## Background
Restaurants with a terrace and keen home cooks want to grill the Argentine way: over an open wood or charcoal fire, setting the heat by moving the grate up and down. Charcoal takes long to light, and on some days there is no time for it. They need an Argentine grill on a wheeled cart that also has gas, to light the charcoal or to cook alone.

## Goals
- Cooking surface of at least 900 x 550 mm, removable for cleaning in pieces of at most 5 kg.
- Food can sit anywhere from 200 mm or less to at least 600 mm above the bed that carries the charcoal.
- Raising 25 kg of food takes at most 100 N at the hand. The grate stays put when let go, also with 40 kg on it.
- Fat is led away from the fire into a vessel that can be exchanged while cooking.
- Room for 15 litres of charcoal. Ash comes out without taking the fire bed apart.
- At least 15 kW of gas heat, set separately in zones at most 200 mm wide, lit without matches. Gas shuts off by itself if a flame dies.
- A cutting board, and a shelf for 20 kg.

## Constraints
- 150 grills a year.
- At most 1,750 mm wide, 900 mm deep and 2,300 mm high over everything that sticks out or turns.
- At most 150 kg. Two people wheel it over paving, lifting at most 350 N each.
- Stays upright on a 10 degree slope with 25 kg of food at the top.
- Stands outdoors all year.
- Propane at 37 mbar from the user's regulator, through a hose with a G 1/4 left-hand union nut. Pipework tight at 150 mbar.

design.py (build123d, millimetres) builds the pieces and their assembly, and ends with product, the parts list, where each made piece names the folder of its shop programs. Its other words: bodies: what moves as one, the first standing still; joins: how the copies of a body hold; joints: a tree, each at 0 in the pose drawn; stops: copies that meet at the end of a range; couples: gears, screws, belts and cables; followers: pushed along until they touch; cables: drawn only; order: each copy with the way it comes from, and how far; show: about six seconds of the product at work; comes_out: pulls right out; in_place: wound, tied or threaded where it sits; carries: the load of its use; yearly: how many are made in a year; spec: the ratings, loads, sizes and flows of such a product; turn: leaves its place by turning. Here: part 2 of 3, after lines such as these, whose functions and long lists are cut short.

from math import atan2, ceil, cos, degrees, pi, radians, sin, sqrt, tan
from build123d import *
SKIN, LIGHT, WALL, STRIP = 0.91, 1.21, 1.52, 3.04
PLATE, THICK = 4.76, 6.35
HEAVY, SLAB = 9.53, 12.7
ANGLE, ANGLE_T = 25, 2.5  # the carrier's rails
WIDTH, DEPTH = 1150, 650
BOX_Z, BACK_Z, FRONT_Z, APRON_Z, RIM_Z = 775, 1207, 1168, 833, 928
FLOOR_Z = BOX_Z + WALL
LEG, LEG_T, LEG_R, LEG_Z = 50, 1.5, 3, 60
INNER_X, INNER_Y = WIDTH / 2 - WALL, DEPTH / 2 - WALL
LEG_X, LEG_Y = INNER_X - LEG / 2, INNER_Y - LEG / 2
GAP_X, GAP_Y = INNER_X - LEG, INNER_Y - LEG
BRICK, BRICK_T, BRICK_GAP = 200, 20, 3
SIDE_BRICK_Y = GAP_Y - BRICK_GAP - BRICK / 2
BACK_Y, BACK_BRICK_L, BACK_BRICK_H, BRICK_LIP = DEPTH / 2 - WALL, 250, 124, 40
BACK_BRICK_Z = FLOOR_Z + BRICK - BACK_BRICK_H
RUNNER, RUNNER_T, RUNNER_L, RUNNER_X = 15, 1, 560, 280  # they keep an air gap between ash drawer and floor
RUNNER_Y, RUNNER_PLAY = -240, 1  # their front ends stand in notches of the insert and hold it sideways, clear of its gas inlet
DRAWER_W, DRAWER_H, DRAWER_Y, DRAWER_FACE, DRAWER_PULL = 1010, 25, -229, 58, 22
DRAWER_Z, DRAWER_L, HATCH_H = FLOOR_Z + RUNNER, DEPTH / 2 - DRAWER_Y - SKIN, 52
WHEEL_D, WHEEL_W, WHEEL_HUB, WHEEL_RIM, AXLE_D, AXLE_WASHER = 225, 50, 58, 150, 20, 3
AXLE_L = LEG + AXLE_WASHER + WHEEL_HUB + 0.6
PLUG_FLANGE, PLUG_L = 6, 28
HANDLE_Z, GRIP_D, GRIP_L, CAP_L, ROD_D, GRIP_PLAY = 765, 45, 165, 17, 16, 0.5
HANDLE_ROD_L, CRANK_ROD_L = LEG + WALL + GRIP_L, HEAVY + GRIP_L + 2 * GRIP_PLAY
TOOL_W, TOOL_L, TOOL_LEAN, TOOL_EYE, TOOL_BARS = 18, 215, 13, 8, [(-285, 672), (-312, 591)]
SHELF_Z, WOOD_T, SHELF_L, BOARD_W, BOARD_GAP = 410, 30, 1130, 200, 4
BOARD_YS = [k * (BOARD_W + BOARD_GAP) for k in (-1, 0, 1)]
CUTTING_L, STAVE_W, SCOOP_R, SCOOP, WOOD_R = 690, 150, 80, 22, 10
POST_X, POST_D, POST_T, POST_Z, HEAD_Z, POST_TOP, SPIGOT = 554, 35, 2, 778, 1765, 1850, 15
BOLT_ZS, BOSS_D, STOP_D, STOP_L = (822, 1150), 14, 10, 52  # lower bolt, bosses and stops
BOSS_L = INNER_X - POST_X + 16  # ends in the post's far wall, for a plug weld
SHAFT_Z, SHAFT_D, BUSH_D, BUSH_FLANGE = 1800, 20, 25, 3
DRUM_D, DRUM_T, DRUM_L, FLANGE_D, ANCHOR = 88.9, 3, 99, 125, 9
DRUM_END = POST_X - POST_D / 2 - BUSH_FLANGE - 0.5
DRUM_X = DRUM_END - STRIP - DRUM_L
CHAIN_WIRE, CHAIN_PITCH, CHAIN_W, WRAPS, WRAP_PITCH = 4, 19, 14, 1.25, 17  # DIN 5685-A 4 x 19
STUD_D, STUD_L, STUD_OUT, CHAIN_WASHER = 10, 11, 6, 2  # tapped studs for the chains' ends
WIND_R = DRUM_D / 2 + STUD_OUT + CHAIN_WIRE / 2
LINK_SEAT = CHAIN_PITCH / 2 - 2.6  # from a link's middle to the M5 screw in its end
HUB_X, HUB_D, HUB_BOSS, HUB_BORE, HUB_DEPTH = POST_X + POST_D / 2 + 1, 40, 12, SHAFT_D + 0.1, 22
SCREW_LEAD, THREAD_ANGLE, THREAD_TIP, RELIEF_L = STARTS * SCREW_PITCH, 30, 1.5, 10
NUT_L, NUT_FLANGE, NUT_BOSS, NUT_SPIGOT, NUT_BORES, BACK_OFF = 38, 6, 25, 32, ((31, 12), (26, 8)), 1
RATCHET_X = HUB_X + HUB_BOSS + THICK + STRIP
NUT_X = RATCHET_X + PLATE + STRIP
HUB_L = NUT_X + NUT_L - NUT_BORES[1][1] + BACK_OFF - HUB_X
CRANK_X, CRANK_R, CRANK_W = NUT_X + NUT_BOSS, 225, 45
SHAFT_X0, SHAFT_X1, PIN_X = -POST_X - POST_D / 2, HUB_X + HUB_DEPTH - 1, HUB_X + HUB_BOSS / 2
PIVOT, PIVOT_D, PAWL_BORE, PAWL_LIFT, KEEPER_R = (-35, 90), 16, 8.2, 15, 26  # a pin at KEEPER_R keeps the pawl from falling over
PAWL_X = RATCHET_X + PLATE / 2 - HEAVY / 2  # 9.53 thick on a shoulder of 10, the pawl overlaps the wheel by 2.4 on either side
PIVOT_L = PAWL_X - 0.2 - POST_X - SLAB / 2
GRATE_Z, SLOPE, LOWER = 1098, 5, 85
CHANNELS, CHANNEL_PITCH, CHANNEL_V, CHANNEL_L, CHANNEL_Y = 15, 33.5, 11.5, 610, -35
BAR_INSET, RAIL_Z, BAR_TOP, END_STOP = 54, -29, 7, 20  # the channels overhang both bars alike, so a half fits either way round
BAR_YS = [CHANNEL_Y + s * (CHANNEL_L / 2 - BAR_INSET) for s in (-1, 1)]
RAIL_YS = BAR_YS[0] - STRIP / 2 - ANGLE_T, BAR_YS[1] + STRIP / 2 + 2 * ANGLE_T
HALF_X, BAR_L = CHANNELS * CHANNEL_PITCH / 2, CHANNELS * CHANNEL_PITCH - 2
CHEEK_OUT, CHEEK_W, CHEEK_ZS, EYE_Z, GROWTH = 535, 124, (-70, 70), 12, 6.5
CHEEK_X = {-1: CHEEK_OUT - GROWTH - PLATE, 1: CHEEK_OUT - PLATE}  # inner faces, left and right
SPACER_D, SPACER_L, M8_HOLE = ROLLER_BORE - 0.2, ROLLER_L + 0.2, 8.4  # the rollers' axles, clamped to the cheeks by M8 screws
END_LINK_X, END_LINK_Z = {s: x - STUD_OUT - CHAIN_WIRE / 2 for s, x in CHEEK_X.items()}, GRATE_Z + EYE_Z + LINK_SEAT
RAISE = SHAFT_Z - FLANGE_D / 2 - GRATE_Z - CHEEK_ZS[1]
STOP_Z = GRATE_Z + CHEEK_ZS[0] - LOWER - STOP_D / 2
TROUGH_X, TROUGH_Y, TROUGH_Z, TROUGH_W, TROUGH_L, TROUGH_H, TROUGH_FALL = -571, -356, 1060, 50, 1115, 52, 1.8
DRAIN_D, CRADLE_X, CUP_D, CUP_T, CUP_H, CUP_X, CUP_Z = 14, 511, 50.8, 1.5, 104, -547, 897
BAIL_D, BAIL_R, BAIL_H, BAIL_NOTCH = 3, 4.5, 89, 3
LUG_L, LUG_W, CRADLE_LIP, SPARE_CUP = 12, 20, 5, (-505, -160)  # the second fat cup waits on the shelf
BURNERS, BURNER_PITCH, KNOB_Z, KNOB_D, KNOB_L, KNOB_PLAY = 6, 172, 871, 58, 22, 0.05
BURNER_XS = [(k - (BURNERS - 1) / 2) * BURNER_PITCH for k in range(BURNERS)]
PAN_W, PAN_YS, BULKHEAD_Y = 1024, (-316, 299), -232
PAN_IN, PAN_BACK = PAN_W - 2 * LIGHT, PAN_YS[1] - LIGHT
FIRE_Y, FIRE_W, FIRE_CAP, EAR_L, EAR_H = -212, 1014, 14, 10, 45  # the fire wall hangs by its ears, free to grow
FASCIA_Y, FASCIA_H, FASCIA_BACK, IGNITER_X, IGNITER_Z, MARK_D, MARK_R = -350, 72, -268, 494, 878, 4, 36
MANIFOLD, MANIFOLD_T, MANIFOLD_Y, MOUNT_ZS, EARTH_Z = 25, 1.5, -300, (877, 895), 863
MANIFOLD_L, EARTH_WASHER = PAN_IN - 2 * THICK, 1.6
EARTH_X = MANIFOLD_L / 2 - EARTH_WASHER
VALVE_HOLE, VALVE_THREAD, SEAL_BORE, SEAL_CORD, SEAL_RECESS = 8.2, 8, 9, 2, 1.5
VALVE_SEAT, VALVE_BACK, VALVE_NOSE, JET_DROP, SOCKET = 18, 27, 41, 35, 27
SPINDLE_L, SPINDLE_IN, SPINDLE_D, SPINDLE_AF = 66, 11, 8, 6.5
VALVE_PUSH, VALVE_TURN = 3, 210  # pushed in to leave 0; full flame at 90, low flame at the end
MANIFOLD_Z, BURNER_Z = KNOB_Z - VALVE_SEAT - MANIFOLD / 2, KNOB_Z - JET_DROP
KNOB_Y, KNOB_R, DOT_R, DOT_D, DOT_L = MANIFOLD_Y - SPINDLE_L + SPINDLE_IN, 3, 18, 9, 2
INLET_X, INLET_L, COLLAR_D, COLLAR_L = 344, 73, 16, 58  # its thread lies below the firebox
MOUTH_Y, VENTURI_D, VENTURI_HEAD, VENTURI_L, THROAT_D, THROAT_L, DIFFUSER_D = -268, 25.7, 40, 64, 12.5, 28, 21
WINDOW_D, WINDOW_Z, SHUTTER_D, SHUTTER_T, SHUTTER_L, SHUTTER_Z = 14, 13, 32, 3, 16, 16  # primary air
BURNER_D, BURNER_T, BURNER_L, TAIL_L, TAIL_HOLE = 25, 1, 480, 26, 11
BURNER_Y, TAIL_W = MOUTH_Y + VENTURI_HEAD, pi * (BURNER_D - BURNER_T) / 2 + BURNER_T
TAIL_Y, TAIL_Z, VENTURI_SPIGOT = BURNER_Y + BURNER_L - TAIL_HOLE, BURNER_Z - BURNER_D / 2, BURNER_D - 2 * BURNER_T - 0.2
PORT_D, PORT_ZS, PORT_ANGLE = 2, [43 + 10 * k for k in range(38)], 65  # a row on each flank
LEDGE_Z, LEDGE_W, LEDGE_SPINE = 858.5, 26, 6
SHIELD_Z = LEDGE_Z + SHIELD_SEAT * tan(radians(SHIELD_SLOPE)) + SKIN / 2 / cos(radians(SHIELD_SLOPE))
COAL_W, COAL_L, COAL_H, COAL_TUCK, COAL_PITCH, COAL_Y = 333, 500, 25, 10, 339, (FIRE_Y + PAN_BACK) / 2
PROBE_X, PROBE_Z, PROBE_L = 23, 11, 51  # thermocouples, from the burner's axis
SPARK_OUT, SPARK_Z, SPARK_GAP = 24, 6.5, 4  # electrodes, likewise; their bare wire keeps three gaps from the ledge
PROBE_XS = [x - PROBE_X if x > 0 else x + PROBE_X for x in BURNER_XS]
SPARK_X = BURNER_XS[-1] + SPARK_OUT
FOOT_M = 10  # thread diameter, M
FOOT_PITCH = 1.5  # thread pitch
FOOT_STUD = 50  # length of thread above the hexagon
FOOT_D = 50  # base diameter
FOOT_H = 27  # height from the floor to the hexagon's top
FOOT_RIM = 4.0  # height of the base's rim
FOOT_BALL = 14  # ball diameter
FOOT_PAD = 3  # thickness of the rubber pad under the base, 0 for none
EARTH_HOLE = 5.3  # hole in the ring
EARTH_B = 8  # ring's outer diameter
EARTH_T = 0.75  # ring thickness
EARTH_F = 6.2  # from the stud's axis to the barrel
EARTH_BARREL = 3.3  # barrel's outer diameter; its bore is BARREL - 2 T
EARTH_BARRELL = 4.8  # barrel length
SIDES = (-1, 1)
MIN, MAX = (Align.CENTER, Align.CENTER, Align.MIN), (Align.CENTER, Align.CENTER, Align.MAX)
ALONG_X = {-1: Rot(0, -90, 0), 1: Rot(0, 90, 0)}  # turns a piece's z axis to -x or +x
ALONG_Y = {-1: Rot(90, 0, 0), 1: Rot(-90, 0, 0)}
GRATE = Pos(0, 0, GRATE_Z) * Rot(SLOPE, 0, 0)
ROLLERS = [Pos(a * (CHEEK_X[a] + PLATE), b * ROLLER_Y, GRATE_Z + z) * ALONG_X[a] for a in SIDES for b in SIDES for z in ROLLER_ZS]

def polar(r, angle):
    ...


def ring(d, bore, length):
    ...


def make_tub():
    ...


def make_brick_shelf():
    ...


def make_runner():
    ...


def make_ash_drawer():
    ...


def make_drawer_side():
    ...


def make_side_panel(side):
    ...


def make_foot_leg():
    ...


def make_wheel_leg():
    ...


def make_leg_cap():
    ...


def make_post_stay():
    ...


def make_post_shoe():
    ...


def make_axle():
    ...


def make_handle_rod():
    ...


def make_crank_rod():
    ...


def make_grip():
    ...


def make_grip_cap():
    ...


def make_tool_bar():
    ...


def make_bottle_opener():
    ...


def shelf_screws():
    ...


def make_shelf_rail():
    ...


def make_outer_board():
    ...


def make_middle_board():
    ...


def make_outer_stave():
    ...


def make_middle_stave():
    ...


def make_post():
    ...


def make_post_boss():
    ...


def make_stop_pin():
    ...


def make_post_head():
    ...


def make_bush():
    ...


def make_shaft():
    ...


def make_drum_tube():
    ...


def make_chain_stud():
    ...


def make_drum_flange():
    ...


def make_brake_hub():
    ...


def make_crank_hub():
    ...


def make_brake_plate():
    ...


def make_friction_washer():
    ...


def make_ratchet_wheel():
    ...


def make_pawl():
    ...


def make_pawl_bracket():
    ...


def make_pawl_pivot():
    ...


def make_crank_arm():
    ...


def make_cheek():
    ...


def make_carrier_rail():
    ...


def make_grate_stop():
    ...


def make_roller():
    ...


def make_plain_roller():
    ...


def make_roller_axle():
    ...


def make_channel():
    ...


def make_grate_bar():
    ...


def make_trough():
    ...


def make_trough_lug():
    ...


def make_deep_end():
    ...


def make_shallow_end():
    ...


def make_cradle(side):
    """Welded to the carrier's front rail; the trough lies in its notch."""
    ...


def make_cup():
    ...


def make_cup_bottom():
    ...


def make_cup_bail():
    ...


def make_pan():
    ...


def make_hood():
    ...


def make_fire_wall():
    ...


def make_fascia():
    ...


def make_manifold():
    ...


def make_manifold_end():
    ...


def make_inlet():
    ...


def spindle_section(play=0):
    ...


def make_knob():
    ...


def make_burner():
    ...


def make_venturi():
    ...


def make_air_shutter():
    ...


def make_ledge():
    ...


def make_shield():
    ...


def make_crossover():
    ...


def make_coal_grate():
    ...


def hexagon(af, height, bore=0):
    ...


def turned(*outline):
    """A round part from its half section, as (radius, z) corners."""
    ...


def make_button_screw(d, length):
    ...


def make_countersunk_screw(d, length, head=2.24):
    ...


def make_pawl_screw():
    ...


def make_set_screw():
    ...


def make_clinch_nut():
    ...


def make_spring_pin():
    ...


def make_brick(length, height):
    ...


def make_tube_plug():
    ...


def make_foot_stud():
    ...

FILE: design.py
def make_foot_base():
    floor = -FOOT_H
    ball = floor + FOOT_PAD + 3 + FOOT_BALL / 2
    top = ball + FOOT_BALL * 0.24  # the socket closes over the ball and holds it
    with BuildPart() as base:
        with BuildSketch(Plane.XZ):
            with BuildLine():
                Polyline((0, floor + FOOT_PAD), (FOOT_D / 2, floor + FOOT_PAD), (FOOT_D / 2, floor + FOOT_PAD + FOOT_RIM),
                         (FOOT_BALL * 0.85, top - FOOT_BALL * 0.2), (FOOT_BALL * 0.72, top), (0, top), close=True)
            make_face()
        revolve(axis=Axis.Z)
        fillet(base.edges().filter_by(GeomType.CIRCLE).group_by(SortBy.RADIUS)[-1].sort_by(Axis.Z)[-1], FOOT_RIM * 0.4)
        if FOOT_PAD:  # the rubber pad, set in a little from the rim
            with Locations((0, 0, floor)):
                Cylinder(FOOT_D / 2 - 1, FOOT_PAD, align=(Align.CENTER, Align.CENTER, Align.MIN))
        with Locations((0, 0, ball)):
            Sphere(FOOT_BALL / 2 + 0.1, mode=Mode.SUBTRACT)
    return base.part

def make_wheel_centre():
    with BuildPart() as centre:
        with Locations((0, 0, WHEEL_HUB / 2)):
            Cylinder(WHEEL_RIM / 2, WHEEL_W)
            Cylinder(WHEEL_RIM / 2 - 6, WHEEL_W, mode=Mode.SUBTRACT)
            Cylinder(WHEEL_RIM / 2, 6)
            with PolarLocations(WHEEL_RIM / 4, 6):
                Box(WHEEL_RIM / 2 - 6, 10, WHEEL_W - 8)
            Cylinder(27, WHEEL_HUB)
        Hole(AXLE_D / 2 + 0.05)
    return centre.part


def make_tyre():
    with BuildPart() as tyre:
        with Locations((0, 0, WHEEL_HUB / 2)):
            Cylinder(WHEEL_D / 2, WHEEL_W)
            fillet(tyre.edges().filter_by(GeomType.CIRCLE), 10)
            Hole(WHEEL_RIM / 2)
    return tyre.part


def make_link():
    with BuildSketch(Plane.XZ) as loop:
        SlotOverall(CHAIN_PITCH + CHAIN_WIRE, CHAIN_W - CHAIN_WIRE, rotation=90)
    with BuildPart() as link:
        with BuildSketch():
            with Locations(((CHAIN_W - CHAIN_WIRE) / 2, 0)):
                Circle(CHAIN_WIRE / 2)
        sweep(path=loop.sketch.wire())
    return link.solid()


def make_chain(side):
    """The turns that lie on the drum, from the anchor screw on its top; the hanging run is chain_strand."""
    step = degrees(CHAIN_PITCH / WIND_R)
    joints = [Vector(side * (DRUM_X + ANCHOR), y - LINK_SEAT, WIND_R) for y in (CHAIN_PITCH / 2, -CHAIN_PITCH / 2)]
    joints += [Vector(side * (DRUM_X + ANCHOR + WRAP_PITCH * k * step / 360), *polar(WIND_R + 0.5, 90 + k * step))
               for k in range(2, ceil(360 * WRAPS / step) + 1)]
    link = make_link()
    return Part([Plane((a + b) / 2, (b - a).cross(Vector(1, 0, 0)), b - a).location * Rot(0, 0, 90 * k) * link
                 for k, (a, b) in enumerate(zip(joints, joints[1:]), 1)])


def make_valve_body():
    drop = MANIFOLD / 2 + 0.2
    way = (drop + VALVE_BACK) / 2
    with BuildPart() as body:  # spindle along +z, foot toward -y, thermocouple socket toward +y; the outlet keys it behind the manifold
        add(turned((0, -VALVE_BACK), (11, -VALVE_BACK), (11, 22), (0, 22)))
        Box(20, VALVE_SEAT, 2 * drop, align=(Align.CENTER, Align.MAX, Align.CENTER))
        with Locations((0, 0, -drop)):
            Box(14, JET_DROP + 7, VALVE_BACK - drop, align=(Align.CENTER, Align.MAX, Align.MAX))
        with Locations(ALONG_Y[1]):
            Cylinder(7, SOCKET, align=MIN)
        with Locations((0, -JET_DROP, -VALVE_NOSE)):
            Cylinder(6, VALVE_NOSE - VALVE_BACK, align=MIN)
            Cylinder(3, 6, align=MIN, mode=Mode.SUBTRACT)
            Cylinder(2, VALVE_NOSE - way + 2, align=MIN, mode=Mode.SUBTRACT)
        with Locations(Pos(0, 0, -way) * ALONG_Y[-1]):
            Cylinder(1.9, JET_DROP, align=MIN, mode=Mode.SUBTRACT)
        with Locations(Pos(0, -VALVE_SEAT, 0) * ALONG_Y[1]):
            for r, depth in ((SEAL_BORE / 2 + SEAL_CORD, SEAL_RECESS), (VALVE_THREAD / 2, 10), (2, VALVE_SEAT)):
                Cylinder(r, depth, align=MIN, mode=Mode.SUBTRACT)
        add(turned((0, -way - 2), (2, -way - 2), (2, -10), (6.05, -10), (6.05, 17), (4.55, 17), (4.55, 22), (0, 22)), mode=Mode.SUBTRACT)
    return body.part


def make_valve_screw():
    with BuildPart() as screw:  # tightened to 2 Nm; its head bears out to the manifold's corners
        add(hexagon(19, 5))
        Cylinder(SEAL_BORE / 2 + SEAL_CORD, SEAL_RECESS, align=MIN, mode=Mode.SUBTRACT)
        with Locations((0, 0, SEAL_RECESS)):
            Cylinder(VALVE_THREAD / 2, SEAL_RECESS + MANIFOLD + 8, align=MAX)
        with Locations((0, 0, 3 - MANIFOLD / 2)):
            Cylinder(2, MANIFOLD, align=MAX, mode=Mode.SUBTRACT)
        with Locations(Pos(0, 0, -MANIFOLD / 2) * ALONG_X[1]):
            Hole(1.75)
    return screw.part


def make_valve_seal():
    with BuildPart() as seal:
        Torus((SEAL_BORE + SEAL_CORD) / 2, SEAL_CORD / 2)
    return seal.part


def make_valve_plug():
    with BuildPart() as plug:  # drawn shut, in one with its spindle, without low-flame way, spring and safety disc
        add(turned((2, -10), (6, -10), (6, 17), (4.5, 17), (4.5, SPINDLE_L - 16), (0, SPINDLE_L - 16), (0, 3), (2, 3)))
        with BuildSketch(Plane.XY.offset(SPINDLE_L)):
            add(spindle_section())
        extrude(amount=-16)
        with Locations((0, 0, SPINDLE_L)):
            Hole(2, 13)
        with Locations(ALONG_X[-1]):
            Cylinder(1.75, 7, align=MIN, mode=Mode.SUBTRACT)
    return plug.part


def make_jet():
    with BuildPart() as jet:  # seals brass on brass, under its hexagon
        add(hexagon(7, 2.5))
        add(turned((0, -4.5), (3, -4.5), (3, 2.5), (2.1, 3.5), (0, 3.5)))
        add(turned((0, -4.5), (1.5, -4.5), (1.5, 1.2), (0.425, 2.2), (0.425, 3.5), (0, 3.5)), mode=Mode.SUBTRACT)
    return jet.part


def make_probe_bush(bore):
    with BuildPart() as bush:  # M8 x 1, on thermocouples and electrodes
        add(hexagon(12, 4))
        Cylinder(4, 10, align=MAX)
        Hole(bore / 2)
    return bush.part


def make_thermocouple():
    with BuildPart() as probe:
        add(make_probe_bush(5))
        add(turned((0, 14), (2.5, 14), (2.5, -30), (1.5, -32), (1.5, 1 - PROBE_L), (0, -PROBE_L)))
    return probe.part


def make_electrode_ceramic():
    return turned((0.75, -20), (2.5, -20), (2.5, 35), (0.75, 35))


def make_electrode_wire():
    tip, z = sqrt((BURNER_D / 2 + SPARK_GAP) ** 2 - SPARK_Z ** 2) - SPARK_OUT, BURNER_Y + PORT_ZS[0] - BULKHEAD_Y
    with BuildPart() as wire:
        with BuildLine():
            FilletPolyline((0, 0, -20), (0, 0, z), (tip, 0, z), radius=1.8)
        with BuildSketch(Plane.XY.offset(-20)):
            Circle(0.75)
        sweep()
        with Locations((0, 0, -20)):
            Cylinder(1.2, 9, align=MAX)
    return wire.part


def make_igniter_body():
    return turned((0, -64), (6.8, -64), (6.8, -18), (8, -18), (8, 0), (11.5, 0), (11.5, 2), (10.5, 3), (5.7, 3), (5.7, -8), (0, -8))


def make_igniter_button():
    return turned((0, 0.5), (5.5, 0.5), (5.5, 13), (4.5, 14), (0, 14))


def make_igniter_tabs():
    with BuildPart() as tabs:
        with Locations((0, 0, -64)):
            Cylinder(1.2, 7, align=MAX)
        with Locations((5, 0, -64)):
            Box(0.8, 2.8, 7, align=MAX)
    return tabs.part


def make_earth_terminal():
    with BuildPart() as terminal:
        with BuildSketch():
            Circle(EARTH_B / 2)
            Rectangle(EARTH_F + 0.6, 0.85 * EARTH_BARREL, align=(Align.MIN, Align.CENTER))  # the neck, which runs into the barrel
            Circle(EARTH_HOLE / 2, mode=Mode.SUBTRACT)
        extrude(amount=EARTH_T)
        with BuildSketch(Plane.YZ.offset(EARTH_F)):
            with Locations((0, EARTH_BARREL / 2)):
                Circle(EARTH_BARREL / 2)
                Circle(EARTH_BARREL / 2 - EARTH_T, mode=Mode.SUBTRACT)
        extrude(amount=EARTH_BARRELL)
    return terminal.part


if __name__ == "__main__":
    corners = [(a, b) for a in SIDES for b in SIDES]
    shaft, flip, half_turn = Pos(0, 0, SHAFT_Z), Rot(180, 0, 0), {-1: Rot(0, 0, 180), 1: Rot(0, 0, 0)}
    leg_ends = [Pos(a * LEG_X, b * LEG_Y, RIM_Z) for a, b in corners] + [Pos(LEG_X, s * LEG_Y, LEG_Z - WALL) for s in SIDES]

    back_bricks = [Pos((k - 1.5) * (BACK_BRICK_L + BRICK_GAP), BACK_Y - BRICK_T / 2, BACK_BRICK_Z) for k in range(4)]
    bricks = [Pos(a * (INNER_X - 1 - BRICK_T / 2), b * SIDE_BRICK_Y, FLOOR_Z) * Rot(0, 0, 90) for a, b in corners]
    feet = [Pos(-LEG_X, s * LEG_Y, FOOT_H) for s in SIDES]
    axles = [Pos(LEG_X, s * GAP_Y, WHEEL_D / 2) * ALONG_Y[s] for s in SIDES]
    wheels = [p * Pos(0, 0, LEG + AXLE_WASHER + 0.3) for p in axles]
    handles = [Pos(-GAP_X, s * LEG_Y, HANDLE_Z) * ALONG_X[-1] for s in SIDES]
    crank_rod = Pos(CRANK_X, 0, SHAFT_Z + CRANK_R) * ALONG_X[1]
    caps = [p * Pos(0, 0, HANDLE_ROD_L) for p in handles] + [crank_rod * Pos(0, 0, CRANK_ROD_L)]
    bolts = [(s, z) for s in SIDES for z in BOLT_ZS]
    heads = [Pos(s * WIDTH / 2, 0, z) * ALONG_X[s] for s, z in bolts]
    hub = shaft * ALONG_X[1]
    pivot = Pos(POST_X + SLAB / 2, PIVOT[0], SHAFT_Z + PIVOT[1]) * ALONG_X[1]
    anchors = [Pos(s * (DRUM_X + ANCHOR), 0, SHAFT_Z + DRUM_D / 2) for s in SIDES]

    anchors += [Pos(s * CHEEK_X[s], -WIND_R, GRATE_Z + EYE_Z) * ALONG_X[-s] for s in SIDES]
    stops = [Pos(s * (POST_X + POST_D / 2), 0, STOP_Z) * ALONG_X[-s] for s in SIDES] + [Pos(0, *polar(KEEPER_R, PAWL_LIFT)) * pivot]
    trough = Pos(TROUGH_X, TROUGH_Y, TROUGH_Z) * Rot(0, -TROUGH_FALL, 0) * Pos(0, 0, -TROUGH_H)
    lugs = [trough * Pos(s * (CRADLE_X - LUG_L / 2 - 3) - TROUGH_X - TROUGH_H * sin(radians(TROUGH_FALL)), 0, 0) for s in SIDES]
    rails = [GRATE * Pos(0, y, RAIL_Z) * half_turn[-s] for s, y in zip(SIDES, RAIL_YS)]
    cups = [Pos(CUP_X, TROUGH_Y, CUP_Z), Pos(*SPARE_CUP, SHELF_Z + WOOD_T + WALL)]
    earths = [Pos(s * EARTH_X, MANIFOLD_Y, EARTH_Z) * ALONG_X[-s] * Rot(0, 0, 90) for s in SIDES]
    valves = [Pos(x, MANIFOLD_Y, KNOB_Z) * ALONG_Y[-1] for x in BURNER_XS]
    knobs = [Pos(x, KNOB_Y, KNOB_Z) * ALONG_Y[-1] for x in BURNER_XS]
    mouths = [Pos(x, MOUTH_Y, BURNER_Z) * ALONG_Y[1] * Rot(0, 0, 180) for x in BURNER_XS]
    shutters = [p * Pos(0, 0, SHUTTER_Z) for p in mouths]
    seals = [Pos(x, MANIFOLD_Y, MANIFOLD_Z + s * (MANIFOLD + SEAL_RECESS) / 2) for s in SIDES for x in BURNER_XS]
    probes = [Pos(x, BULKHEAD_Y - SKIN, BURNER_Z + PROBE_Z) * ALONG_Y[-1] for x in PROBE_XS]
    sparks = [Pos(s * SPARK_X, BULKHEAD_Y, BURNER_Z + SPARK_Z) * ALONG_Y[1] * half_turn[s] for s in SIDES]
    igniters = [Pos(s * IGNITER_X, FASCIA_Y, IGNITER_Z) * ALONG_Y[-1] * half_turn[s] for s in SIDES]

    def copies(piece, places):
        return [place * piece for place in places]

    assembly = Compound(children=[
        Pos(0, 0, BOX_Z) * make_tub(),  # Tub-1
        Pos(-WIDTH / 2, 0, BOX_Z) * make_side_panel(-1),  # Left panel-1
        Pos(WIDTH / 2, 0, BOX_Z) * make_side_panel(1),  # Right panel-1
        *copies(make_foot_leg(), [Pos(-LEG_X, s * LEG_Y, LEG_Z) for s in SIDES]),  # Foot leg
        *copies(make_wheel_leg(), [Pos(LEG_X, s * LEG_Y, LEG_Z) for s in SIDES]),  # Wheel leg
        *copies(make_leg_cap(), leg_ends),  # Leg cap
        *copies(make_post_stay(), [Pos(0, 0, RIM_Z - STRIP) * half_turn[s] for s in SIDES]),  # Post stay
        *copies(make_post_shoe(), [Pos(s * POST_X, 0, FLOOR_Z) for s in SIDES]),  # Post shoe
        *copies(make_shelf_rail(), [Pos(0, 0, SHELF_Z - THICK) * half_turn[s] for s in SIDES]),  # Shelf rail
        *copies(make_tool_bar(), [Pos(INNER_X, y, z) for y, z in TOOL_BARS]),  # Tool bar
        *copies(make_axle(), axles),  # Axle
        *copies(ring(37, 21, AXLE_WASHER), [p * Pos(0, 0, LEG) for p in axles]),  # Axle washer
        *copies(make_wheel_centre(), wheels),  # Wheel centre
        *copies(make_tyre(), wheels),  # Tyre
        *copies(ring(30, 10.5, 2.5), [p * Pos(0, 0, AXLE_L) for p in axles]),  # Hub washer
        *copies(ring(16, 10.2, 2.5), [p * Pos(0, 0, AXLE_L + 2.5) for p in axles]),  # Axle lock washer
        *copies(make_button_screw(10, 20), [p * Pos(0, 0, AXLE_L + 5) for p in axles]),  # Axle screw
        *copies(make_tube_plug(), [Pos(-LEG_X, s * LEG_Y, LEG_Z) for s in SIDES]),  # Tube plug
        *copies(make_foot_stud(), feet),  # Foot stud
        *copies(make_foot_base(), feet),  # Foot base
        *copies(hexagon(16, 5, 10), [Pos(-LEG_X, s * LEG_Y, LEG_Z - PLUG_FLANGE - 5) for s in SIDES]),  # Foot nut
        *copies(make_handle_rod(), handles),  # Handle rod
        *copies(make_grip(), [p * Pos(0, 0, -GRIP_L - play) for p, play in zip(caps, (0, 0, GRIP_PLAY))]),  # Grip
        *copies(make_grip_cap(), caps),  # Grip cap
        *copies(make_countersunk_screw(8, 30), [p * Pos(0, 0, CAP_L) for p in caps]),  # Cap screw
        *copies(make_outer_board(), [Pos(0, s * BOARD_YS[-1], SHELF_Z) * half_turn[s] for s in SIDES]),  # Outer board
        Pos(0, 0, SHELF_Z) * make_middle_board(),  # Middle board-1
        *copies(make_countersunk_screw(5, 30, 2), [Pos(s * x, y, SHELF_Z - THICK) * flip for s in SIDES for x, y in shelf_screws()]),  # Shelf screw
        *copies(make_outer_stave(), [Pos(0, s * STAVE_W, SHELF_Z + WOOD_T) * half_turn[s] for s in SIDES]),  # Outer stave
        Pos(0, 0, SHELF_Z + WOOD_T) * make_middle_stave(),  # Middle stave-1
        Pos(0, 0, BACK_BRICK_Z) * make_brick_shelf(),  # Brick shelf-1
        *copies(make_brick(BACK_BRICK_L, BACK_BRICK_H), back_bricks),  # Back brick
        *copies(make_brick(BRICK, BRICK), bricks),  # Brick
        *copies(make_runner(), [Pos(s * RUNNER_X, RUNNER_Y, FLOOR_Z + RUNNER / 2) * ALONG_Y[1] for s in SIDES]),  # Runner
        Pos(0, 0, DRAWER_Z) * make_ash_drawer(),  # Ash drawer-1
        *copies(make_drawer_side(), [Pos(s * DRAWER_W / 2, (DEPTH - DRAWER_L) / 2, DRAWER_Z + SKIN) * half_turn[-s] for s in SIDES]),  # Drawer side
        *copies(make_post(), [Pos(s * POST_X, 0, POST_Z) for s in SIDES]),  # Post
        *copies(make_post_head(), [Pos(s * POST_X, 0, HEAD_Z) for s in SIDES]),  # Post head
        *copies(make_post_boss(), [Pos(s * (INNER_X - BOSS_L), 0, z) * ALONG_X[s] for s, z in bolts]),  # Post boss
        *copies(make_stop_pin(), stops),  # Stop pin
        *copies(ring(12.7, 8.1, 2), heads),  # Post lock washer
        *copies(make_button_screw(8, 20), [p * Pos(0, 0, 2) for p in heads]),  # Post screw
        Pos(-WIDTH / 2, 0, BOLT_ZS[0]) * make_bottle_opener(),  # Bottle opener-1
        *copies(make_bush(), [Pos(s * (POST_X - POST_D / 2), 0, SHAFT_Z) * ALONG_X[s] for s in SIDES]),  # Bush
        shaft * make_shaft(),  # Shaft-1
        *copies(make_drum_tube(), [Pos(s * DRUM_X, 0, SHAFT_Z) * half_turn[s] for s in SIDES]),  # Drum tube
        *copies(make_drum_flange(), [Pos(s * x, 0, SHAFT_Z) * ALONG_X[s] for s in SIDES for x in (DRUM_X - STRIP, DRUM_END - STRIP)]),  # Drum flange
        hub * Pos(0, 0, HUB_X) * make_brake_hub(),  # Brake hub-1
        hub * Pos(0, 0, HUB_X + HUB_BOSS) * make_brake_plate(),  # Brake plate-1
        *copies(make_friction_washer(), [hub * Pos(0, 0, x) for x in (RATCHET_X - STRIP, RATCHET_X + PLATE)]),  # Friction washer
        Pos(RATCHET_X, 0, SHAFT_Z) * make_ratchet_wheel(),  # Ratchet wheel-1
        hub * Pos(0, 0, NUT_X) * make_crank_hub(),  # Crank hub-1
        hub * Pos(0, 0, HUB_X + HUB_L) * ring(24, 8.4, 2),  # Stop washer-1
        hub * Pos(0, 0, HUB_X + HUB_L + 2) * make_button_screw(8, 20),  # Stop screw-1
        Pos(PIN_X, 0, SHAFT_Z) * ALONG_Y[1] * make_spring_pin(),  # Cross pin-1
        Pos(CRANK_X, 0, SHAFT_Z) * make_crank_arm(),  # Crank arm-1
        crank_rod * make_crank_rod(),  # Crank rod-1
        Pos(POST_X, 0, POST_TOP) * make_pawl_bracket(),  # Pawl bracket-1
        pivot * make_pawl_pivot(),  # Pawl pivot-1
        Pos(PAWL_X, PIVOT[0], SHAFT_Z + PIVOT[1]) * make_pawl(),  # Pawl-1
        pivot * Pos(0, 0, PIVOT_L) * make_pawl_screw(),  # Pawl screw-1
        shaft * make_chain(-1),  # Left chain-1
        shaft * make_chain(1),  # Right chain-1
        *copies(make_link(), [Pos(s * END_LINK_X[s], -WIND_R, END_LINK_Z) * Rot(0, 0, 90) for s in SIDES]),  # End link
        *copies(make_chain_stud(), [p * Pos(0, 0, STUD_OUT - STUD_L) for p in anchors]),  # Chain stud
        *copies(ring(15, 5.3, CHAIN_WASHER), [p * Pos(0, 0, STUD_OUT + CHAIN_WIRE) for p in anchors]),  # Chain washer
        *copies(make_button_screw(5, 16), [p * Pos(0, 0, STUD_OUT + CHAIN_WIRE + CHAIN_WASHER) for p in anchors]),  # Chain screw
        *copies(make_cheek(), [Pos(s * (CHEEK_X[s] + PLATE / 2), 0, GRATE_Z) for s in SIDES]),  # Cheek
        *copies(make_carrier_rail(), [Pos(GROWTH / 2, 0, 0) * p for p in rails]),  # Carrier rail
        *copies(make_grate_stop(), [p * Pos(s * (2 * HALF_X + 1 + PLATE / 2), ANGLE_T, ANGLE_T) for p in rails for s in SIDES]),  # Grate stop
        *copies(make_plain_roller(), [p * Pos(0, 0, 0.1) for p in ROLLERS[:4]]),  # Plain roller
        *copies(make_roller(), [p * Pos(0, 0, 0.1) for p in ROLLERS[4:]]),  # Roller
        *copies(make_roller_axle(), ROLLERS),  # Roller axle
        *copies(ring(24, M8_HOLE, 2), [p * Pos(0, 0, SPACER_L) for p in ROLLERS]),  # Roller washer
        *copies(make_button_screw(8, 45), [p * Pos(0, 0, SPACER_L + 2) for p in ROLLERS]),  # Roller screw
        *copies(hexagon(13, 6.8, 8), [p * Pos(0, 0, -PLATE) * flip for p in ROLLERS]),  # Roller nut
        *copies(make_grate_bar(), [GRATE * Pos(s * HALF_X, y, 0) for s in SIDES for y in BAR_YS]),  # Grate bar
        *copies(make_channel(), [GRATE * Pos((k + 0.5) * CHANNEL_PITCH, CHANNEL_Y, 0) for k in range(-CHANNELS, CHANNELS)]),  # Channel
        trough * make_trough(),  # Trough-1
        *copies(make_trough_lug(), lugs),  # Trough lug
        trough * Pos(0, 0, SKIN) * make_deep_end(),  # Deep end-1
        trough * Pos(TROUGH_L - SKIN, 0, SKIN) * make_shallow_end(),  # Shallow end-1
        Pos(-CRADLE_X, 0, GRATE_Z) * make_cradle(-1),  # Left cradle-1
        Pos(CRADLE_X, 0, GRATE_Z) * make_cradle(1),  # Right cradle-1
        *copies(make_cup(), cups),  # Cup
        *copies(make_cup_bottom(), [p * Pos(0, 0, -WALL) for p in cups]),  # Cup bottom
        *copies(make_cup_bail(), [p * Pos(0, 0, TROUGH_Z - BAIL_NOTCH + BAIL_D - BAIL_H - CUP_Z) for p in cups]),  # Cup bail
        Pos(0, 0, FLOOR_Z) * make_pan(),  # Pan-1
        Pos(0, 0, KNOB_Z) * make_hood(),  # Hood-1
        Pos(0, FASCIA_Y, KNOB_Z) * make_fascia(),  # Fascia-1
        *copies(make_button_screw(5, 8), [Pos(s * (PAN_W / 2 + LIGHT), MANIFOLD_Y, z) * ALONG_X[s] for s in SIDES for z in MOUNT_ZS]),  # Fascia screw
        Pos(0, MANIFOLD_Y, MANIFOLD_Z) * make_manifold(),  # Manifold-1
        *copies(make_manifold_end(), [Pos(s * (MANIFOLD_L + THICK) / 2, MANIFOLD_Y, MANIFOLD_Z) for s in SIDES]),  # Manifold end
        *copies(ring(8.8, 5.1, EARTH_WASHER), [p * Pos(0, 0, -EARTH_WASHER) for p in earths]),  # Earth washer
        *copies(make_earth_terminal(), earths),  # Earth terminal
        *copies(make_button_screw(5, 8), [p * Pos(0, 0, EARTH_T) for p in earths]),  # Earth screw
        Pos(INLET_X, MANIFOLD_Y, MANIFOLD_Z - MANIFOLD / 2) * flip * make_inlet(),  # Inlet-1
        *copies(make_valve_body(), valves),  # Valve body
        *copies(make_valve_plug(), valves),  # Valve plug
        *copies(make_valve_seal(), seals),  # Valve seal
        *copies(make_valve_screw(), [Pos(x, MANIFOLD_Y, MANIFOLD_Z - MANIFOLD / 2) * flip for x in BURNER_XS]),  # Valve screw
        *copies(make_jet(), [p * Pos(0, -JET_DROP, -VALVE_NOSE) * flip for p in valves]),  # Jet
        *copies(make_knob(), knobs),  # Knob
        *copies(make_countersunk_screw(4, 20), [p * Pos(0, 0, KNOB_L) for p in knobs]),  # Knob screw
        *copies(make_venturi(), mouths),  # Venturi
        *copies(make_air_shutter(), shutters),  # Air shutter
        *copies(make_set_screw(), [p * Pos(0, -VENTURI_D / 2 - 4, SHUTTER_L / 2) * ALONG_Y[-1] for p in shutters]),  # Shutter screw
        *copies(make_burner(), [p * Pos(0, 0, VENTURI_HEAD) for p in mouths]),  # Burner
        *copies(make_crossover(), [Pos(x, BURNER_Y + sum(PORT_ZS[2:4]) / 2, BURNER_Z) for x in BURNER_XS[:-1]]),  # Crossover

        *copies(make_button_screw(5, 6), [Pos(x, TAIL_Y, TAIL_Z + 2 * BURNER_T) for x in BURNER_XS]),  # Burner screw
        *copies(make_clinch_nut(), [Pos(x, TAIL_Y, TAIL_Z - LIGHT) * flip for x in BURNER_XS]),  # Burner nut
        Pos(0, FIRE_Y, LEDGE_Z) * make_fire_wall(),  # Fire wall-1

        *copies(make_ledge(), [Pos(0, y, LEDGE_Z) * half_turn[-s] for s, y in zip(SIDES, (FIRE_Y, PAN_BACK))]),  # Ledge
        *copies(make_shield(), [Pos(x, COAL_Y, SHIELD_Z) for x in BURNER_XS]),  # Shield
        *copies(make_coal_grate(), [Pos(k * COAL_PITCH, COAL_Y, LEDGE_Z) for k in (-1, 0, 1)]),  # Coal grate
        *copies(make_thermocouple(), probes),  # Thermocouple
        *copies(make_probe_bush(5), sparks),  # Electrode bush
        *copies(make_electrode_ceramic(), sparks),  # Electrode ceramic
        *copies(make_electrode_wire(), sparks),  # Electrode wire
        *copies(hexagon(13, 4, 8), [p * Pos(0, 0, -SKIN - 4) for p in probes + sparks]),  # Probe nut
        *copies(make_igniter_body(), igniters),  # Igniter body
        *copies(make_igniter_button(), igniters),  # Igniter button
        *copies(make_igniter_tabs(), igniters),  # Igniter tabs
        *copies(hexagon(20, 4, 16), [p * Pos(0, 0, -LIGHT - 4) for p in igniters]),  # Igniter nut
    ])


def made(*names, material="stainless steel 304", finish="stainless steel", **more):
    return {n: {"folder": n.lower().replace(" ", "_"), "material": material, "finish": finish, **more} for n in names}


def bought(name, material="stainless steel 304", finish="stainless steel", **more):
    return {"bought": name, "material": material, "finish": finish, **more}


def thread(male, d, pitch, start, end):
    """A thread between two points, or two heights on the piece's z axis."""
    start, end = [list(p) if isinstance(p, tuple) else [0, 0, p] for p in (start, end)]
    return {"male": male, "d": d, "pitch": pitch, "from": start, "to": end}


def each(name, *numbers):
    return [f"{name}-{k}" for k in numbers]


def put(names, way, travel=60, **more):
    return {"put": names.split(", ") if isinstance(names, str) else names, "from": way, "travel": travel, **more}


def group(name, *steps):
    return {"group": name, "steps": list(steps)}


def first(*names):
    return {"put": list(names)}


def welds(name, *others):
    return [[name, other, "weld"] for other in others]


def hinge(name, on, at, axis, **more):
    return {"name": name, "type": "hinge", "on": on, "moves": name, "at": list(at), "axis": axis, **more}


def chain_strand(side, hand):
    """One side of the hanging links, which are turned alternately; the lower ones rise with the carrier"""
    top = Vector(side * (DRUM_X + ANCHOR + WRAPS * WRAP_PITCH), -WIND_R, SHAFT_Z)
    run = Vector(side * END_LINK_X[side], -WIND_R, END_LINK_Z) - top
    links, half = round(run.length / CHAIN_PITCH), hand * (CHAIN_W - CHAIN_WIRE) / 2
    return {"d": CHAIN_WIRE, "finish": "stainless steel", "through": [
        ["winch" if k == 0 else "frame" if k < links / 2 else "carrier",
         top + run * k / links + ((half, 0, 0) if (links - k) % 2 else (0, half, 0)), run.normalized()] for k in range(links + 1)]}


def lead(d, finish, *points):
    return {"d": d, "finish": finish, "through": [["frame", at, way] for at, way in points]}


UP, DOWN, FRONT, REAR, LEFT, RIGHT = [0, 0, 1], [0, 0, -1], [0, -1, 0], [0, 1, 0], [-1, 0, 0], [1, 0, 0]
ENDS = ((1, LEFT, RIGHT), (2, RIGHT, LEFT))  # number of the copy, outward, inward
SIX, EIGHT = range(1, BURNERS + 1), range(1, 9)
HALVES = {1: range(1, CHANNELS + 1), 2: range(CHANNELS + 1, 2 * CHANNELS + 1)}
GUIDES = each("Plain roller", 1, 2, 3, 4) + each("Roller", 1, 2, 3, 4)
LIFT = radians(WIND_R)  # mm a degree
VALVE = "barbecue gas valve 3 kW, flame failure, bolt-through foot for 25 square tube, offset nozzle, spindle 8, 150 C"
WHEEL = "solid wheel 225 x 50, bore 20, ball bearing, rubber on aluminium, 500 kg"
IGNITER, ELECTRODE = "barbecue piezo sparker M16x1.5, black button, 14 kV", "barbecue ignition electrode M8x1, bent tip"
FOOT, TERMINAL = "levelling foot M10 x 50, base 50, rubber pad, 350 kg", "uninsulated crimp ring terminal M5, 0.5-1.5 mm2"
CHAIN = "link chain DIN5685-A 4 x 19, A4"
EASED = -360 * BACK_OFF / SCREW_LEAD  # how far the crank can unscrew from the brake

product = {
    "name": "Argentine grill with gas insert",
    "yearly": 150,
    "pieces": {
        **made("Tub", "Left panel", "Right panel", "Foot leg", "Wheel leg", "Leg cap", "Shelf rail", "Tool bar", "Axle", "Handle rod", "Grip cap",
               "Post", "Post head", "Post boss", "Post stay", "Post shoe", "Stop pin", "Bottle opener", "Shaft", "Drum tube", "Drum flange",
               "Chain stud", "Brake plate", "Ratchet wheel", "Crank hub", "Crank arm", "Crank rod", "Pawl bracket", "Pawl pivot", "Pawl",
               "Cheek", "Carrier rail", "Trough", "Trough lug", "Deep end", "Shallow end", "Left cradle", "Right cradle", "Cup", "Cup bottom",
               "Cup bail", "Pan", "Hood", "Fascia", "Manifold", "Manifold end", "Inlet", "Burner", "Venturi", "Air shutter", "Crossover", "Fire wall",
               "Ledge", "Shield", "Coal grate", "Brick shelf", "Runner", "Ash drawer", "Drawer side", "Grate stop", "Roller axle"),
        **made("Grip", "Outer board", "Middle board", "Outer stave", "Middle stave", "Knob", material="ash",
               finish="oak"),  # oiled ash heartwood, which is as brown as oak
        **made("Channel", "Grate bar", material="steel DC01", finish="black paint"),  # enamelling steel DC01EK in black vitreous enamel
        **made("Bush", "Brake hub", "Friction washer", material="phosphor bronze", finish="bronze"),
        **made("Roller", "Plain roller", material="brass C360", finish="brass"),
        **{name: bought(size) for name, size in {  # cap, knob, stop and pawl screws are set with threadlocker
            "Axle washer": "ISO7089 M20", "Hub washer": "large washer ISO7093 M10, 30 x 2.5, A2", "Axle screw": "ISO7380 M10x20",
            "Axle lock washer": "spring lock washer M10, DIN 7980, square section, 10.2 x 16 x 2.5, A2", "Foot nut": "ISO4035 M10",
            "Post lock washer": "spring lock washer M8, DIN 7980, square section, 8.1 x 12.7 x 2, A2", "Post screw": "ISO7380 M8x20",
            "Stop washer": "large washer ISO7093 M8, 24 x 2, A2", "Stop screw": "ISO7380 M8x20", "Cap screw": "ISO10642 M8x30",
            "Shelf screw": "WOOD 5x30", "Chain screw": "ISO7380 M5x16", "Chain washer": "heavy washer DIN 7349 M5, 15 x 2, A2",
            "Roller screw": "ISO7380 M8x45", "Roller washer": "large washer ISO7093 M8, 24 x 2, A2", "Roller nut": "ISO4032 M8",
            "Fascia screw": "ISO7380 M5x8", "Shutter screw": "ISO4026 M3x4",
            "Burner screw": "ISO7380 M5x6", "Burner nut": "CLINCH M5", "Earth screw": "ISO7380 M5x8", "Knob screw": "ISO10642 M4x20",
            "Earth washer": "spring lock washer M5, DIN 7980, square section, 5.1 x 8.8 x 1.6, A2",
            "Probe nut": "ISO4035 M8x1", "Cross pin": "slotted spring pin ISO 8752 6 x 40, A2",
            # Each chain is one length, drawn as its turns on the drum, a hanging run and its last link
            "Left chain": CHAIN, "Right chain": CHAIN, "End link": CHAIN + ", last link"}.items()},
        "Earth terminal": bought(TERMINAL, "copper, tinned", "tin"),
        "Pawl screw": bought("shoulder screw 8 x 10, M6, ISO 7379, A2", threads=[thread(True, 6, 1, 0, -11)]),
        "Wheel centre": bought(WHEEL, "aluminium", "#858073 paint"),  # bare casting; its ball bearing is drawn as a plain bore
        "Tyre": bought(WHEEL, "rubber", "black rubber"),
        "Tube plug": bought("ribbed, threaded tube plug 50 x 50 x 1.5, M10", "PA6", "black plastic",
                            threads=[thread(False, 10, 1.5, -PLUG_FLANGE, PLUG_L)]),
        "Foot stud": bought(FOOT, "zinc steel", "zinc steel", threads=[thread(True, FOOT_M, FOOT_PITCH, 0, FOOT_STUD)]),
        "Foot base": bought(FOOT, "pa6", "black plastic"),
        "Brick": bought("fireclay slab 200 x 200 x 20", "fireclay", "#55504c", grams=1520),
        "Back brick": bought("fireclay slab 250 x 124 x 20", "fireclay", "#55504c", grams=1180),
        "Valve body": bought(VALVE, "brass", "brass", threads=[thread(False, VALVE_THREAD, 1, (0, SEAL_RECESS - VALVE_SEAT, 0), (0, 10 - VALVE_SEAT, 0)),
                                                               thread(False, 6, 0.75, (0, -JET_DROP, -VALVE_NOSE), (0, -JET_DROP, 6 - VALVE_NOSE))]),
        "Valve screw": bought("hollow screw M8x1 x 33 with O-ring recess, for bolt-through gas valves", "brass", "brass",
                              threads=[thread(True, VALVE_THREAD, 1, -MANIFOLD + 1, -MANIFOLD - 8)]),
        "Valve seal": bought("ORING 9x2", "rubber FKM", "black rubber"),
        "Valve plug": bought(VALVE, "brass", "brass", threads=[thread(False, 4, 0.7, SPINDLE_L, SPINDLE_L - 13)]),
        "Jet": bought("gas jet M6x0.75, 0.85 mm", "brass", "brass", threads=[thread(True, 6, 0.75, -4.5, 0)]),
        "Thermocouple": bought("flame thermocouple M8x1, lead 200", "brass", "brass", threads=[thread(True, 8, 1, 0, -10)]),
        "Electrode bush": bought(ELECTRODE, "zinc steel", "zinc steel", threads=[thread(True, 8, 1, 0, -10)]),
        "Electrode ceramic": bought(ELECTRODE, "alumina ceramic", "white glazed ceramic"),
        "Electrode wire": bought(ELECTRODE, "heat-resisting steel FeCrAl"),
        "Igniter body": bought(IGNITER, "glass-filled pa6", "black plastic", threads=[thread(True, 16, 1.5, 0, -18)]),
        "Igniter button": bought(IGNITER, "pa6", "black plastic"),
        "Igniter tabs": bought(IGNITER, "brass", "brass"),
        "Igniter nut": bought(IGNITER, "zinc steel", "zinc steel", threads=[thread(False, 16, 1.5, 0, 4)]),
    },
    "bodies": {
        "frame": ["Tub-1"],  # the lifting handles' grips can turn on their rods
        # The friction washers lie loose on the hub, and the drums' turns of chain grow as they wind
        "winch": ["Shaft-1", "Brake hub-1", "Brake plate-1", "Cross pin-1", "Stop washer-1", "Stop screw-1", "Left chain-1", "Right chain-1",
                  *each("Drum flange", 1, 2, 3, 4), *[c for n in ("Drum tube", "Friction washer", "Chain stud", "Chain washer", "Chain screw")
                                                      for c in each(n, 1, 2)]],
        "crank": ["Crank hub-1", "Crank arm-1", "Crank rod-1", "Grip cap-3", "Cap screw-3"],
        "ratchet": ["Ratchet wheel-1"], "pawl": ["Pawl-1"], "grip": ["Grip-3"],
        "carrier": [*each("Channel", *HALVES[1], *HALVES[2]), *each("Grate bar", 1, 2, 3, 4), *each("Cheek", 1, 2), *each("Carrier rail", 1, 2),
                    *each("Chain stud", 3, 4), *each("End link", 1, 2), *each("Chain washer", 3, 4), *each("Chain screw", 3, 4),
                    *[c for n in ("axle", "washer", "screw", "nut") for c in each(f"Roller {n}", *EIGHT)],
                    *each("Grate stop", 1, 2, 3, 4), *each("Trough lug", 1, 2),
                    "Left cradle-1", "Right cradle-1", "Trough-1", "Deep end-1", "Shallow end-1", "Cup-1", "Cup bottom-1", "Cup bail-1"],
        "drawer": ["Ash drawer-1", *each("Drawer side", 1, 2)],
        **{f"roller {k}": [roller] for k, roller in enumerate(GUIDES, 1)},
        **{f"wheel {k}": [f"Wheel centre-{k}", f"Tyre-{k}"] for k in (1, 2)},
        **{f"knob {k}": [f"Valve plug-{k}", f"Knob-{k}", f"Knob screw-{k}"] for k in SIX},
        **{f"button {k}": [f"Igniter button-{k}"] for k in (1, 2)},
    },
    "joins": [  # all welds are TIG; axles, rods and stop pins that pass through a piece are welded at their flush end
        *welds("Tub-1", "Left panel-1", "Right panel-1", *each("Foot leg", 1, 2), *each("Wheel leg", 1, 2), *each("Post shoe", 1, 2),
               "Brick shelf-1", *each("Runner", 1, 2)),
        *welds("Left panel-1", "Bottle opener-1"), *welds("Ash drawer-1", *each("Drawer side", 1, 2)),
        *welds("Post stay-1", "Left panel-1", *each("Foot leg", 1, 2)), *welds("Post stay-2", "Right panel-1", *each("Wheel leg", 1, 2)),
        *[join for k in (1, 2) for join in (
            *welds(f"Foot leg-{k}", "Left panel-1", "Shelf rail-1", f"Leg cap-{k}", f"Handle rod-{k}"),
            *welds(f"Wheel leg-{k}", "Right panel-1", "Shelf rail-2", *each("Leg cap", k + 2, k + 4), f"Axle-{k}"),
            *welds("Wheel leg-1", f"Tool bar-{k}"),
            *welds(f"Post-{k}", f"Post head-{k}", f"Stop pin-{k}", *each("Post boss", 2 * k - 1, 2 * k)),
            *welds(f"Drum tube-{k}", *each("Drum flange", 2 * k - 1, 2 * k), f"Chain stud-{k}"),
            *welds(f"Cheek-{k}", *each("Carrier rail", 1, 2), f"Chain stud-{k + 2}"),
            *welds(f"Carrier rail-{k}", *each("Grate stop", 2 * k - 1, 2 * k)), *welds(f"Cup-{k}", f"Cup bottom-{k}", f"Cup bail-{k}"),
            *[join for bar in each("Grate bar", 2 * k - 1, 2 * k) for join in welds(bar, *each("Channel", *HALVES[k]))],
            [f"Tube plug-{k}", f"Foot leg-{k}", "press"], [f"Bush-{k}", f"Post head-{k}", "press"],
            [f"Outer stave-{k}", "Middle stave-1", "glue"], [f"Outer stave-{k}", f"Outer board-{k}", "rests"],
            [f"Grate bar-{k}", f"Carrier rail-{k}", "rests"], [f"Grate bar-{k + 2}", f"Carrier rail-{k}", "rests"])],
        *welds("Shaft-1", *each("Drum flange", 1, 3)),  # the outer flanges stay flat, to run against the bushes
        *welds("Pawl bracket-1", "Post head-2", "Pawl pivot-1", "Stop pin-3"), *welds("Crank arm-1", "Crank hub-1", "Crank rod-1"),
        ["Cross pin-1", "Shaft-1", "press"], ["Cross pin-1", "Brake hub-1", "press"],
        *welds("Carrier rail-1", "Left cradle-1", "Right cradle-1"), ["Trough-1", "Left cradle-1", "rests"], ["Trough-1", "Right cradle-1", "rests"],
        *welds("Trough-1", "Deep end-1", "Shallow end-1", *each("Trough lug", 1, 2)),
        *welds("Pan-1", "Hood-1", "Ledge-2"), *welds("Fire wall-1", "Ledge-1"), *welds("Manifold-1", "Inlet-1", *each("Manifold end", 1, 2)),
        *[[f"Burner-{k}", f"Venturi-{k}", "weld"] for k in SIX], *[[f"Burner-{k}", f"Crossover-{k}", "weld"] for k in SIX[:-1]],
        *[[nut, "Pan-1", "press"] for nut in each("Burner nut", *SIX)],
        ["Middle stave-1", "Middle board-1", "rests"], ["Cup bail-1", "Trough-1", "rests"], ["Cup bottom-2", "Outer board-1", "rests"],
        ["Pan-1", "Tub-1", "rests"], ["Fire wall-1", "Pan-1", "rests"],
        *[join for k in range(1, 5) for join in ([f"Brick-{k}", "Tub-1", "rests"], [f"Back brick-{k}", "Brick shelf-1", "rests"])],
        *[[loose, ledge, "rests"] for loose in each("Shield", *SIX) + each("Coal grate", 1, 2, 3) for ledge in each("Ledge", 1, 2)],
    ],
    "joints": [
        # Past the lower stop the winch turns on, and the chains go slack
        hinge("winch", "frame", (0, 0, SHAFT_Z), LEFT, range=[-LOWER / LIFT, RAISE / LIFT], holds_by=["Pawl-1", "Ratchet wheel-1"]),
        hinge("crank", "winch", (NUT_X, 0, SHAFT_Z), LEFT, type="screw", pitch=SCREW_LEAD, range=[EASED, 0],
              holds_by=["Crank hub-1", "Friction washer-2"]),
        # The ratchet wheel slips only on the way down, while the hand eases the brake
        hinge("ratchet", "winch", (RATCHET_X, 0, SHAFT_Z), LEFT, holds_by=["Friction washer-2", "Ratchet wheel-1"]),
        hinge("pawl", "frame", (PAWL_X, PIVOT[0], SHAFT_Z + PIVOT[1]), RIGHT, range=[0, PAWL_LIFT]),
        hinge("grip", "crank", (CRANK_X, 0, SHAFT_Z + CRANK_R), RIGHT),
        {"name": "lift", "type": "slide", "on": "frame", "moves": "carrier", "at": [0, 0, GRATE_Z], "axis": UP, "range": [-LOWER, RAISE]},
        {"name": "drawer", "type": "slide", "on": "frame", "moves": "drawer", "at": [0, DEPTH / 2, DRAWER_Z], "axis": REAR,
         "range": [0, DRAWER_L], "comes_out": True},
        *[hinge(f"roller {k}", "carrier", place.position, RIGHT) for k, place in enumerate(ROLLERS, 1)],
        *[hinge(f"wheel {k}", "frame", (LEG_X, s * DEPTH / 2, WHEEL_D / 2), REAR) for k, s in enumerate(SIDES, 1)],
        # The valve itself stops, holds and returns each knob, and frees it from 0 only when pushed
        *[hinge(f"knob {k}", "frame", (x, MANIFOLD_Y, KNOB_Z), FRONT, type="turn-slide", range={"turn": [0, VALVE_TURN], "slide": [-VALVE_PUSH, 0]})
          for k, x in enumerate(BURNER_XS, 1)],
        *[{"name": f"button {k}", "type": "slide", "on": "frame", "moves": f"button {k}", "at": [s * IGNITER_X, FASCIA_Y, IGNITER_Z],
           "axis": REAR, "range": [0, 8]} for k, s in enumerate(SIDES, 1)],
    ],
    "stops": [{"joint": "lift", "at": -LOWER, "between": ["Cheek-1", "Stop pin-1"]},
              {"joint": "lift", "at": RAISE, "between": ["Cheek-2", "Drum flange-4"]},
              {"joint": "drawer", "at": 0, "between": ["Ash drawer-1", "Tub-1"]},
              {"joint": "crank", "at": 0, "between": ["Crank hub-1", "Friction washer-2"]},
              {"joint": "crank", "at": EASED, "between": ["Crank hub-1", "Stop washer-1"]},
              {"joint": "pawl", "at": PAWL_LIFT, "between": ["Pawl-1", "Stop pin-3"]}],
    # Two link chains wind on the two drums, and run in no sheath
    "couples": [{"follows": "lift", "drive": "winch", "ratio": LIFT, "drum": "Drum tube-1", "cable": True}],
    "followers": [{"joint": "pawl", "between": ["Pawl-1", "Ratchet wheel-1"], "toward": -1}],
    "cables": [  # the leads are 200 long, to be joined before manifold and fascia go home; drawn without their slack
        *[chain_strand(side, hand) for side in SIDES for hand in SIDES],
        *[lead(2, "copper", ((x, MANIFOLD_Y, KNOB_Z + SOCKET), UP), (((x + probe) / 2, MANIFOLD_Y + 14, KNOB_Z + SOCKET + 12), REAR),
               ((probe, MOUTH_Y, KNOB_Z), DOWN), ((probe, BULKHEAD_Y - SKIN - 14, BURNER_Z + PROBE_Z), REAR)) for x, probe in zip(BURNER_XS, PROBE_XS)],
        *[lead(3, "white silicone", ((s * IGNITER_X, FASCIA_Y + 71, IGNITER_Z), REAR),
               ((s * (IGNITER_X + SPARK_X) / 2, FASCIA_Y + 78, KNOB_Z - 8), [-s, 0, -1]),
               ((s * SPARK_X, BULKHEAD_Y - 29, BURNER_Z + SPARK_Z), REAR)) for s in SIDES],
        *[lead(1.5, "black silicone", ((s * (IGNITER_X + 5), FASCIA_Y + 71, IGNITER_Z), REAR),  # the spark's return
               ((s * (EARTH_X - EARTH_BARREL / 2), MANIFOLD_Y + EARTH_F + EARTH_BARRELL, EARTH_Z), FRONT)) for s in SIDES],
    ],
    "order": [
        first("Tub-1"),
        put(each("Foot leg", 1, 2), LEFT), put(each("Wheel leg", 1, 2), RIGHT),
        put("Left panel-1", LEFT), put("Right panel-1", RIGHT), put("Bottle opener-1", LEFT),
        put(each("Runner", 1, 2), UP, 500), put("Brick shelf-1", UP, 400),
        put(each("Post shoe", 1, 2) + each("Post stay", 1, 2), UP, 500), put(each("Leg cap", 1, 2, 3, 4), UP, 500), put(each("Leg cap", 5, 6), DOWN),
        put("Shelf rail-1", RIGHT), put("Shelf rail-2", LEFT), put(each("Tool bar", 1, 2), RIGHT),
        put(each("Handle rod", 1, 2), LEFT), put("Axle-1", FRONT), put("Axle-2", REAR),
        put(each("Tube plug", 1, 2), DOWN),
        *[step for k in (1, 2) for step in (
            group(f"foot {k}", first(f"Foot stud-{k}", f"Foot base-{k}"), put(f"Foot nut-{k}", UP)), put(f"@foot {k}", DOWN))],
        *[put(names, way, 80) for k, way in ((1, FRONT), (2, REAR))
          for names in (f"Axle washer-{k}", f"Wheel centre-{k}, Tyre-{k}", f"Hub washer-{k}", f"Axle lock washer-{k}", f"Axle screw-{k}")],
        *[put(each(name, 1, 2), LEFT, 180) for name in ("Grip", "Grip cap", "Cap screw")],
        *[{"put": [f"Outer board-{k}"], "path": [[0, -s * LEG, 0], [-1200, 0, 0]]} for k, s in enumerate(SIDES, 1)],
        put("Middle board-1", LEFT, 1200), put(each("Shelf screw", *range(1, 13)), DOWN),
        put(each("Brick", 1, 2, 3, 4) + each("Back brick", 1, 2, 3, 4), UP, 450),
        # The manifold is drilled, deburred and blown through before its ends are welded on, and leak-tested with its valves at 150 mbar
        group("manifold", first("Manifold-1"), put("Inlet-1", DOWN), put("Manifold end-1", LEFT), put("Manifold end-2", RIGHT),
              *[put(names, inward, 20) for k, _, inward in ENDS
                for names in (f"Earth washer-{k}", f"Earth terminal-{k}", f"Earth screw-{k}")],
              put(each("Valve seal", *range(BURNERS + 1, 2 * BURNERS + 1)), UP), *[put(f"Valve body-{k}, Valve plug-{k}", UP) for k in SIX],
              put(each("Valve seal", *SIX), DOWN), put(each("Valve screw", *SIX), DOWN), put(each("Jet", *SIX), REAR)),
        group("fascia", first("Fascia-1"), *[put(f"Igniter body-{k}, Igniter button-{k}, Igniter tabs-{k}", FRONT, 90) for k in (1, 2)],
              put(each("Igniter nut", 1, 2), REAR, 90)),
        *[group(f"burner {k}", first(f"Burner-{k}"), put(f"Venturi-{k}", FRONT), *[put(f"Crossover-{k}", UP)] * (k < BURNERS),
                put(f"Air shutter-{k}", FRONT), put(f"Shutter screw-{k}", DOWN)) for k in SIX],
